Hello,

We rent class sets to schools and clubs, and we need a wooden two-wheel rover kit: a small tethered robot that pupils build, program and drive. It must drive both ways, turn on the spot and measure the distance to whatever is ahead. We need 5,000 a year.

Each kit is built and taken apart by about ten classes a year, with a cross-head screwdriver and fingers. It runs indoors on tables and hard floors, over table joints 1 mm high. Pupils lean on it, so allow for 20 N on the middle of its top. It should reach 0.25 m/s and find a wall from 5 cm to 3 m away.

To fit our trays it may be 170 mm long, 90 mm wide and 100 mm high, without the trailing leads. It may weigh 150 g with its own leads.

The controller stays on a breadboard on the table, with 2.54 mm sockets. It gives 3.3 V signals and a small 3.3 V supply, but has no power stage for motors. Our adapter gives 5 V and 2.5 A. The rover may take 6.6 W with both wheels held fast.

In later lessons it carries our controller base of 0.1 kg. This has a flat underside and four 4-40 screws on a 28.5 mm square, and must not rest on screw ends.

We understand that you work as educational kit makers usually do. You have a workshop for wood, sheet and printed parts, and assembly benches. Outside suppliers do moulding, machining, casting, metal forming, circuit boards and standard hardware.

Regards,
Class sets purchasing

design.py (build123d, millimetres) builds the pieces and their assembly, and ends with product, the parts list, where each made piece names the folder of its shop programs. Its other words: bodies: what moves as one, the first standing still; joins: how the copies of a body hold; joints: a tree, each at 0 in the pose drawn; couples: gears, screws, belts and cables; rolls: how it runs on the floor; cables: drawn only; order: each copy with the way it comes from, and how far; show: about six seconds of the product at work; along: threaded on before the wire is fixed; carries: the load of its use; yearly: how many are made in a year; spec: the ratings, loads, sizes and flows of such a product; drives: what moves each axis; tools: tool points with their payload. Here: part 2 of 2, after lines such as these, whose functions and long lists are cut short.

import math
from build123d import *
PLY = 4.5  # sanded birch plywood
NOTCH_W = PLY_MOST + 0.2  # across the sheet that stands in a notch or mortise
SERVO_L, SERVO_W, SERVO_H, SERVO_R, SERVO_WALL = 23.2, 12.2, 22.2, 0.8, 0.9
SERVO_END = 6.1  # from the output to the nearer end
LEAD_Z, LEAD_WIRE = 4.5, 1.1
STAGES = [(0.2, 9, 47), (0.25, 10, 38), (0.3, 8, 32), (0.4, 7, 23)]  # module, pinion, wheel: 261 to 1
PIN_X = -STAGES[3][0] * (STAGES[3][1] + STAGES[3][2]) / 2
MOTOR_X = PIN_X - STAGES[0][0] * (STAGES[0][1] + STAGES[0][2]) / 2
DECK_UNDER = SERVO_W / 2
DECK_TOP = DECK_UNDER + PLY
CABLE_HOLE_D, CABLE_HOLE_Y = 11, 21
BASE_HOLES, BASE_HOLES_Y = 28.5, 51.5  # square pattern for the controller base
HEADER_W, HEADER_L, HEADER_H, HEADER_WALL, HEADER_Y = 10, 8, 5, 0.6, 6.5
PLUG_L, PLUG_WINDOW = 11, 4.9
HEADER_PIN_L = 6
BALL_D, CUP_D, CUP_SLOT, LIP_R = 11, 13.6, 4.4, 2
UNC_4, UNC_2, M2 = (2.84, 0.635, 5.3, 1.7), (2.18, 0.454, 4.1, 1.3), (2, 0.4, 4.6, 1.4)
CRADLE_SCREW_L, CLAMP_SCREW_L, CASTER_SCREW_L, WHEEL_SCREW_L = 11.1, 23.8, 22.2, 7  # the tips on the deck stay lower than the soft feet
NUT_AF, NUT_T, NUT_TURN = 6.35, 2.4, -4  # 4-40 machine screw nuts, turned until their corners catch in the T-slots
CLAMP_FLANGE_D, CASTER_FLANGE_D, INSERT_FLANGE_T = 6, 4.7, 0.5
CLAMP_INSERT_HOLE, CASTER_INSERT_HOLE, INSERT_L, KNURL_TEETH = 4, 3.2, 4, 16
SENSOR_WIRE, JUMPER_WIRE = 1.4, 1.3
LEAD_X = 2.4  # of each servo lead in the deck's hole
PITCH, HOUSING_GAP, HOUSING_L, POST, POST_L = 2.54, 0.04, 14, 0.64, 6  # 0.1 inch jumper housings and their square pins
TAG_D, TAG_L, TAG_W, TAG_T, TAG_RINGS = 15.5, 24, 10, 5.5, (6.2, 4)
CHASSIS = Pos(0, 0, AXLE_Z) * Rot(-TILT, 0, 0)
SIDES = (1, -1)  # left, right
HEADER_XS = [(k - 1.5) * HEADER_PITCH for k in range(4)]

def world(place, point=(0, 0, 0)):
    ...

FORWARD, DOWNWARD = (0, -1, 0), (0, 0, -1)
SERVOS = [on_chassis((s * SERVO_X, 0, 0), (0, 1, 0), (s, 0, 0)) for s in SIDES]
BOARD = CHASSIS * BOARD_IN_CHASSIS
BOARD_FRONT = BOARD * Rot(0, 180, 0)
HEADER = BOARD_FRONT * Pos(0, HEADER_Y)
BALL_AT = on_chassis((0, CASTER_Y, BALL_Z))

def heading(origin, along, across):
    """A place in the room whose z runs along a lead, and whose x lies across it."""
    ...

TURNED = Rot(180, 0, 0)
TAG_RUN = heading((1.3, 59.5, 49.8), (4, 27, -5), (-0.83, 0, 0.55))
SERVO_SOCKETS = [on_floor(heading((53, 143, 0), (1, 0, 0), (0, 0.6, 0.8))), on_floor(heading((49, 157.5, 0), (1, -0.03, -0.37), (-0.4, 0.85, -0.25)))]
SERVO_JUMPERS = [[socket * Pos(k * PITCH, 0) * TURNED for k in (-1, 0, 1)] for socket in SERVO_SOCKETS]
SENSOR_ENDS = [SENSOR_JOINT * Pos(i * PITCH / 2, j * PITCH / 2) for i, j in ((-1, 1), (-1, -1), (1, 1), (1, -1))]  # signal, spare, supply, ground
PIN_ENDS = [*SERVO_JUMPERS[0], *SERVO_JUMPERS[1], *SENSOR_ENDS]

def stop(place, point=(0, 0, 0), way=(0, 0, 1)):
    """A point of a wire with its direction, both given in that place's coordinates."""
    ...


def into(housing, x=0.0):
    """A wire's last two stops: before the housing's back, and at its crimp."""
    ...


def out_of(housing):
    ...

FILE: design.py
def free(points, before, after):
    """Stops of a free run between two fixed stops."""
    line = [before[0], *map(Vector, points), after[0]]
    return [(b, (c - b).normalized() + (b - a).normalized()) for a, b, c in zip(line, line[1:], line[2:])]


def flat_run(rows, before, after, aside):
    """One wire of a flat cable, aside of its middle; each row is a point and the way across the cable."""
    stops = free([point for point, _ in rows], before, after)
    return [stop(heading(at, way, across), (aside, 0, 0)) for (at, way), (_, across) in zip(stops, rows)]


def wire(d, colour, stops):
    return {"d": d, "finish": f"{colour} plastic", "through": [["chassis", [round(v, 2) for v in at], [round(v, 3) for v in way.normalized()]] for at, way in stops]}


YELLOW, GREEN, RED, BLACK, ORANGE, BROWN, BLUE = "#f5b81c", "#1f6f6b", "#d8203c", "#201c20", "#f07a1c", "#8a4a2a", "#2456b0"
SENSOR_RUN = [((0.3, -20.5, 84.5), (1, 0, 0.1)), ((1.5, -8, 79), (0.6, 0.4, 0.7)), ((1.8, 3, 71), (0.1, 0.6, 0.8)), ((1.2, 14, 63), (-0.3, 0.5, 0.8)),
              ((0.2, 25, 57.2), (-0.6, 0.3, 0.75)), ((0, 34, 55.2), (-0.95, 0.1, 0.3))]
SENSOR_TAILS = [[(3.5, 79, 43), (-1, 86, 38.5), (-7.5, 95, 34.5), (-9.5, 106, 33), (-3, 113, 32), (6, 109.5, 34)], [(4.5, 82, 44), (5.5, 95, 40.3), (9, 104.5, 37)],
                [(3.3, 82, 45.7), (4.5, 93, 42.7), (8.5, 101.5, 40)], [(1.5, 79, 45.5), (0.5, 87, 41), (2, 99, 39), (7.5, 106, 38.7)]]
SERVO_RUNS = [[((2.2, 28, 46.3), (1, 0, 0.1)), ((1.6, 34, 51.2), (0.9, -0.2, 0.4)), ((7.5, 44, 55), (0.2, -0.3, 0.9)), ((12.7, 58, 58.3), (-0.2, -0.1, 1)),
               ((16.5, 71, 60), (-0.4, 0, 0.9)), ((14.5, 88, 52.5), (-1, 0, 0.1)), ((9, 110, 42.3), (-0.8, 0.3, 0.5)), ((12, 124, 29), (0.3, 0.7, 0.6)),
               ((23, 138, 13), (0.4, 0.5, 0.75))],
              [((-3.2, 27.5, 45.3), (1, 0, -0.1)), ((-2, 34, 51.2), (0.6, 0, -0.8)), ((-4.5, 47, 49.5), (0.2, 0, -1)), ((-7.6, 72, 45.6), (0, 0, -1)),
               ((-6.3, 94, 43.6), (0, 0, -1)), ((-1.9, 112, 40.8), (-0.2, 0, -1)), ((8.9, 131, 35.7), (-0.4, 0.1, -0.9)), ((21, 149, 23), (-0.6, 0.4, -0.7))]]
JUMPER_RUNS = [[((80, 145.5, 2.5), (0, 0.85, 0.5)), ((98, 150, 0.7), (0, 1, 0))], [((76, 153.5, 3), (0, 1, 0)), ((98, 146, 2.2), (0, 1, 0))],
               [((56, 116, 33), (0, 0.4, -0.9)), ((74, 120, 29), (0, 0.4, -0.9)), ((100, 126, 23), (0, 0.5, -0.85))]]
BREADBOARD = (Vector(250, 150, 0), None)  # where the jumpers head for


def sensor_lead():
    """From the plug, through the tie and the tag, to four single pins."""
    for k, (colour, tail, end) in enumerate(zip((YELLOW, GREEN, RED, BLACK), SENSOR_TAILS, SENSOR_ENDS)):
        aside = (k - 1.5) * SENSOR_WIRE
        plugged = [stop(HEADER, (HEADER_XS[k], y, HEADER_H / 2), (0, 1, 0)) for y in (HEADER_PIN_L, 2 * HEADER_WALL + PLUG_L - 1)]
        tagged = [stop(TAG_RUN, (aside, 0, s * TAG_L / 2)) for s in (-1, 1)]
        run = flat_run(SENSOR_RUN, stop(HEADER, (0, PLUG_L, HEADER_H / 2)), stop(TAG_RUN, (0, 0, -TAG_L / 2)), aside)
        yield wire(SENSOR_WIRE, colour, [*plugged, *run, *tagged, *free(tail, tagged[1], into(end)[0]), *into(end)])


def servo_leads():
    """From each servo's board, under the rear spacer's arch and up through the deck, to its plug."""
    for s, servo, rows, plug in zip(SIDES, SERVOS, SERVO_RUNS, SERVO_SOCKETS):
        for k, colour in zip((-1, 0, 1), (ORANGE, RED, BROWN)):
            aside = k * LEAD_WIRE
            leaving = [stop(servo, (x, -aside, LEAD_Z), (1, 0, 0)) for x in (SERVO_END - 2.5, SERVO_END + NOTCH_W)]
            rising = stop(CHASSIS, (s * LEAD_X + aside, CABLE_HOLE_Y, DECK_UNDER + PLY / 2), (-0.1 * s, 0.3, 1))
            run = flat_run(rows, stop(CHASSIS, (s * LEAD_X, CABLE_HOLE_Y, DECK_TOP)), into(plug)[0], aside)
            yield wire(LEAD_WIRE, colour, [*leaving, rising, *run, *into(plug, k * PITCH)])


def jumpers():
    starts = (*SERVO_JUMPERS, [SENSOR_ENDS[k] * TURNED for k in (2, 3, 0, 1)])
    for rows, colours, housings in zip(JUMPER_RUNS, ((YELLOW, GREEN, BLUE), (ORANGE, RED, BROWN), (YELLOW, ORANGE, RED, BROWN)), starts):
        for k, (colour, housing) in enumerate(zip(colours, housings)):
            run = flat_run(rows, out_of(housings[1])[1], BREADBOARD, (k - (len(colours) - 1) / 2) * JUMPER_WIRE)
            yield wire(JUMPER_WIRE, colour, [*out_of(housing), *run])


# ================================================================ product


def copies(name, *numbers):
    return [f"{name}-{n}" for n in numbers]


def thread(size, start, end, male, forming=False):
    return [{"male": male, "d": size[0], "pitch": -size[1] if forming else size[1], "from": [0, 0, start], "to": [0, 0, end]}]


def brass_screw(name, size, length):
    return {"bought": f"pan head screw {name}, brass, cross recess", "material": "brass", "finish": "brass", "threads": thread(size, 0, -length, True)}


def brass_insert(name, size):
    return {"bought": f"flanged knurled insert nut {name} for wood, brass", "material": "brass", "finish": "brass", "threads": thread(size, INSERT_FLANGE_T, -INSERT_L, False)}


def unit(name, material, finish, grams, **more):
    return {"bought": name, "material": material, "finish": finish, "grams": grams, **more}


SERVO = "hobby servo micro 9 g, turns on and on, 4.8 to 6 V, 0.13 N m, with gearbox 261:1"
TRANSDUCER = "ultrasonic transducer 16 mm, 40 kHz, open type"
JUMPER = "jumper wire end 2.54 mm, male, crimped"
WOOD = {"material": "plywood", "finish": "birch plywood"}
CASE_BLUE, NYLON_WHITE = "#1b2fb4 translucent plastic", "#f1eee6 plastic"
SERVO_PARTS = ["Servo case", "Servo top cover", "Servo bottom cover", "Servo motor", "Servo rotor", "Servo pinion", "Servo gear pin", "Servo first gear",
               "Servo second gear", "Servo third gear", "Servo output", "Servo trimmer", "Servo board"]
CAN_PARTS = ["Transducer can", "Transducer base", "Transducer cone", "Transducer mesh"]
# Each servo's train from the wheel back to the motor: the body, its toothed piece, and the x of its axis
TRAIN = [("wheel", "Servo output", 0), ("third gear", "Servo third gear", PIN_X), ("second gear", "Servo second gear", 0),
         ("first gear", "Servo first gear", PIN_X), ("motor", "Servo pinion", MOTOR_X)]
STALL_TORQUE, FREE_RPM = 0.13, 110  # N m and rpm at 4.8 V

bodies, joints, couples, drives = {"chassis": ["Deck-1"], "ball": ["Caster ball-1"]}, [], [], []
for n, side, servo in zip((1, 2), ("left", "right"), SERVOS):
    for body, piece, x in TRAIN:
        bodies[f"{side} {body}"] = [f"{piece}-{n}"]
        joints.append({"name": f"{side} {body}", "type": "hinge", "on": "chassis", "moves": f"{side} {body}", "at": world(servo, (x, 0, SERVO_H)), "axis": [1, 0, 0]})
    bodies[f"{side} wheel"] += [f"Wheel-{n}", f"Tyre-{n}", f"Wheel screw-{n}"]
    bodies[f"{side} motor"] += [f"Servo rotor-{n}"]
    for (slow, slow_piece, _), (fast, fast_piece, _), (_, pinion_teeth, wheel_teeth) in zip(TRAIN, TRAIN[1:], reversed(STAGES)):
        couples.append({"follows": f"{side} {fast}", "drive": f"{side} {slow}", "ratio": -wheel_teeth / pinion_teeth, "between": [f"{fast_piece}-{n}", f"{slow_piece}-{n}"]})
    drives.append({"joint": f"{side} wheel", "by": [f"Servo case-{n}", f"Servo output-{n}"], "rated": round(0.3 * STALL_TORQUE, 3), "peak": STALL_TORQUE, "speed": 6 * FREE_RPM, "brake": False})
joints.append({"name": "caster", "type": "ball", "on": "chassis", "moves": "ball", "at": world(BALL_AT), "axis": [1, 0, 0]})


def put(names, way, travel, place=CHASSIS):
    """An assembly step; way is in that place's coordinates."""
    return {"put": names, "from": [round(v, 4) for v in stop(place, way=way)[1]], "travel": travel}


ABOVE, BELOW, AHEAD = (0, 0, 1), DOWNWARD, FORWARD
INSERTS = copies("Clamp insert", 1, 2) + copies("Caster insert", 1, 2)
order = [
    {"put": ["Deck-1"]},
    put(copies("Base ring", 1, 2, 3, 4), ABOVE, 10),  # glued on before packing
    put(INSERTS, ABOVE, 10),
    *[put([name], BELOW, 15) for name in (*copies("Caster block", 1, 2), *copies("Caster shim", 1, 2), "Caster socket-1")],
    put(copies("Caster screw", 1, 2), BELOW, 35),
    put(["Caster ball-1"], BELOW, 20),
    put(["Servo spacer-1", "Rear spacer-1"], BELOW, 20),
    *[put([f"{part}-{n}" for part in SERVO_PARTS] + copies("Servo case screw", *range(4 * n - 3, 4 * n + 1)), BELOW, 25) for n in (1, 2)],
    put(["Clamp plate-1"], BELOW, 15),
    put(copies("Clamp screw", 1, 2), BELOW, 30),
    put(["Sensor cradle-1"], ABOVE, 15),
    put(copies("Cradle nut", 1, 2), AHEAD, 15),
    put(copies("Cradle screw", 1, 2), BELOW, 20),
    # Once soldered, the sensor is programmed at its test pads and tried on a flat target, before it goes into the kit
    {"group": "sensor", "steps": [{"put": ["Sensor board-1"]}, put(["Sensor header-1"], (0, 0, 1), 10, BOARD_FRONT),
                                  *[put([f"{part}-{n}" for part in CAN_PARTS], (0, 0, 1), 20, BOARD_FRONT) for n in (1, 2)]]},
    put(["@sensor"], (0, 0, 1), 20, BOARD),
    {"put": ["O-ring-1"], "in_place": "wound"},  # slipped over the board, under the cans, and hooked on both ears
    put(copies("Soft foot", 1, 2), ABOVE, 10),
    *[step for n, s in zip((1, 2), SIDES) for step in (
        {"group": f"wheel {n}", "steps": [{"put": [f"Wheel-{n}"]}, put([f"Tyre-{n}"], (s, 0, 0), 15)]},
        put([f"@wheel {n}"], (s, 0, 0), 15), put([f"Wheel screw-{n}"], (s, 0, 0), 15))],
    put(["Sensor plug-1"], (0, 1, 0), 15, HEADER),
    put(["Cable tag-1"], ABOVE, 30),  # comes on the sensor lead, as its four pins do
    *[put([name], ABOVE, 40) for name in copies("Servo lead plug", 1, 2)],  # come on the servos' leads, up through the deck's hole
    *[put([f"Jumper plug-{n}", f"Jumper pin-{n}"], (0, 0, -1), 20, place) for n, place in enumerate(PIN_ENDS, 1)],
    *[put([f"Jumper socket-{n}"], (0, 0, 1), 20, place) for n, place in enumerate(SENSOR_ENDS, 1)],
    {"put": ["Twist tie-1"], "in_place": "tied"},
]

product = {
    "name": "Two-wheel plywood rover kit, a tethered teaching robot",
    "yearly": 5000,
    "pieces": {
        "Deck": {"folder": "deck", **WOOD},
        "Servo spacer": {"folder": "servo_spacer", **WOOD},
        "Rear spacer": {"folder": "rear_spacer", **WOOD},
        "Clamp plate": {"folder": "clamp_plate", **WOOD},
        "Sensor cradle": {"folder": "sensor_cradle", **WOOD},
        "Caster block": {"folder": "caster_block", **WOOD},
        "Base ring": {"folder": "base_ring", **WOOD},
        "Caster shim": {"folder": "caster_shim", "material": "ABS", "finish": "black plastic"},
        "Caster socket": {"folder": "caster_socket", "material": "acetal (POM)", "finish": "black plastic"},
        "Wheel": {"folder": "wheel", "material": "ABS", "finish": "black plastic"},
        "Tyre": {"folder": "tyre", "material": "silicone", "finish": "black rubber"},
        "Sensor board": {"folder": "sensor_board", "material": "FR4", "finish": "#0f4a86 plastic"},
        "Caster ball": {"bought": f"BALL {BALL_D}"},
        "Cradle screw": brass_screw("4-40 UNC x 7/16 in", UNC_4, CRADLE_SCREW_L),
        "Clamp screw": brass_screw("4-40 UNC x 15/16 in", UNC_4, CLAMP_SCREW_L),
        "Caster screw": brass_screw("2-56 UNC x 7/8 in", UNC_2, CASTER_SCREW_L),
        "Wheel screw": {"bought": "collar head thread-forming screw 2 x 7, cross recess, nickel-plated steel", "material": "steel", "finish": "chrome",
                        "threads": thread(M2, 0, -WHEEL_SCREW_L, True, forming=True)},
        "Cradle nut": {"bought": "hexagon nut 4-40 UNC, brass", "material": "brass", "finish": "brass", "threads": thread(UNC_4, NUT_T, 0, False)},
        "Clamp insert": brass_insert("4-40 UNC", UNC_4),
        "Caster insert": brass_insert("2-56 UNC", UNC_2),
        "Soft foot": unit("self-adhesive rubber foot 10 x 3, translucent", "silicone", "#f2e9dc plastic", 0.3),
        "O-ring": unit("O-ring AS568-029 EPDM 70, used as an elastic band", "rubber EPDM", "black rubber", 0.35),  # EPDM bears the air's ozone while stretched
        "Servo case": unit(SERVO, "PC", CASE_BLUE, 0.95),
        "Servo top cover": unit(SERVO, "PC", CASE_BLUE, 1.15),
        "Servo bottom cover": unit(SERVO, "PC", CASE_BLUE, 0.65),
        "Servo case screw": unit(SERVO, "steel", "zinc steel", 0.15),
        "Servo motor": unit(SERVO, "steel", "zinc steel", 2.6),
        "Servo rotor": unit(SERVO, "copper", "copper", 1.3),
        "Servo pinion": unit(SERVO, "acetal (POM)", NYLON_WHITE, 0.01),
        "Servo gear pin": unit(SERVO, "steel", "steel", 0.1),
        "Servo first gear": unit(SERVO, "acetal (POM)", NYLON_WHITE, 0.1),
        "Servo second gear": unit(SERVO, "acetal (POM)", NYLON_WHITE, 0.13),
        "Servo third gear": unit(SERVO, "acetal (POM)", NYLON_WHITE, 0.21),
        "Servo output": unit(SERVO, "acetal (POM)", NYLON_WHITE, 0.4),
        "Servo trimmer": unit(SERVO, "PA6", "#7fd070 plastic", 0.5),
        "Servo board": unit(SERVO, "FR4", "#14683a plastic", 0.3),
        "Transducer can": unit(TRANSDUCER, "aluminium", "aluminium", 0.7),
        "Transducer base": unit(TRANSDUCER, "ABS", "black plastic", 1.1),
        "Transducer cone": unit(TRANSDUCER, "aluminium", "aluminium", 0.2),
        "Transducer mesh": unit(TRANSDUCER, "steel", "black paint", 0.1),
        "Sensor header": unit("pin header 2.0 mm, four ways, shrouded, right angle", "PA6", NYLON_WHITE, 0.35),
        "Sensor plug": unit("crimp plug 2.0 mm, four ways, on the sensor lead", "PA6", NYLON_WHITE, 0.45),
        "Cable tag": unit("moulded tag 24 x 15.5, white soft PVC", "PVC", NYLON_WHITE, 1.6),
        "Twist tie": unit("twist tie, coated wire 1.2 x 100", "steel wire in PVC", "black plastic", 0.2, flexible=True),
        "Servo lead plug": unit("servo plug 2.54 mm, three ways, crimped on the lead", "PA6", "#26282c plastic", 0.45),
        "Jumper socket": unit("jumper wire end 2.54 mm, female, crimped", "PA6", "#26282c plastic", 0.13),
        "Jumper plug": unit(JUMPER, "PA6", "#26282c plastic", 0.09),
        "Jumper pin": unit(JUMPER, "brass", "zinc steel", 0.05),
    },
    "bodies": bodies,
    "joins": [
        *[[name, "Deck-1", "press"] for name in INSERTS],
        *[[name, "Deck-1", "glue"] for name in copies("Soft foot", 1, 2)],  # by their own adhesive
        *[[name, "Deck-1", "glue"] for name in copies("Base ring", 1, 2, 3, 4)],  # with wood glue
        *[[f"Tyre-{n}", f"Wheel-{n}", "press"] for n in (1, 2)],
        *[[name, "Sensor board-1", "solder"] for name in ("Sensor header-1", *copies("Transducer base", 1, 2))],
        ["Sensor plug-1", "Sensor header-1", "press"],
        *[[f"Jumper pin-{n}", f"Jumper plug-{n}", "press"] for n in range(1, len(PIN_ENDS) + 1)],  # crimped on its wire and latched in
        *[[f"Jumper pin-{n}", socket, "press"] for n, socket in enumerate(copies("Servo lead plug", 1, 1, 1, 2, 2, 2) + copies("Jumper socket", 1, 2, 3, 4), 1)],
        ["O-ring-1", "Sensor cradle-1", "tie"],  # hooked over the ears, and held by its stretch
        ["O-ring-1", "Sensor board-1", "tie"],  # its upper strand presses the board to the cradle with about 3 N, 30 times the sensor's weight
    ],
    "joints": joints,
    "couples": couples,
    "drives": drives,
    "rolls": {"along": [0, -1, 0], "wheels": [["left wheel", "Tyre-1"], ["right wheel", "Tyre-2"], ["caster.turn", "Caster ball-1"]]},
    # 5 V rail: a 5 V, 2.5 A (12.5 W) USB mains adapter or power bank with overload cut-out, wired straight to the breadboard's rail; a computer's 0.5 A port is for programming only.
    #   It carries both servos starting or stalled, 2 x 0.6 A, the controller, 0.1 A, and the range finder: 1.33 A, 6.6 W; and 2.3 A for some 20 ms if both reverse at full speed.
    #   Supply, controller and breadboard, with 1000 uF across the rail beside the servos' jumpers, stand at the tether's far end and are sold apart
    # 3.3 V rail: the controller's regulator, 0.3 A.
    # Left and right servo: 5 V rail, 0.2 A each with slipping tyres, 0.6 A at stall; brown ground, red 5 V, orange 50 Hz pulse; each has its own H-bridge,
    #   and three jumpers of its own (26 AWG, 2 A) to the breadboard.
    # Range finder: 3.3 V rail, 25 mA at the most; black ground, red 3.3 V, green spare, yellow trigger and echo; four jumpers to the breadboard.
    # There is no brake, encoder, switch or stop button: a 1.5 ms pulse or pulling the plug stops it.
    "cables": [*sensor_lead(), *servo_leads(), *jumpers()],
    "order": order,
    "show": [{"move": {"roll": 200}, "seconds": 2}, {"move": {"roll": 120}, "seconds": 1}, {"move": {"roll": 190}, "seconds": 1.2}, {"move": {"roll": 0}, "seconds": 1.8}],
    "tools": [{"on": "Deck-1", "at": world(CHASSIS, (0, BASE_HOLES_Y, DECK_TOP)), "payload_kg": 0.1}],
    "carries": [{"on": ["Deck-1"], "newtons": 1}],
    "spec": {"grams": 120, "volts": 5, "watts": 6.6},
}
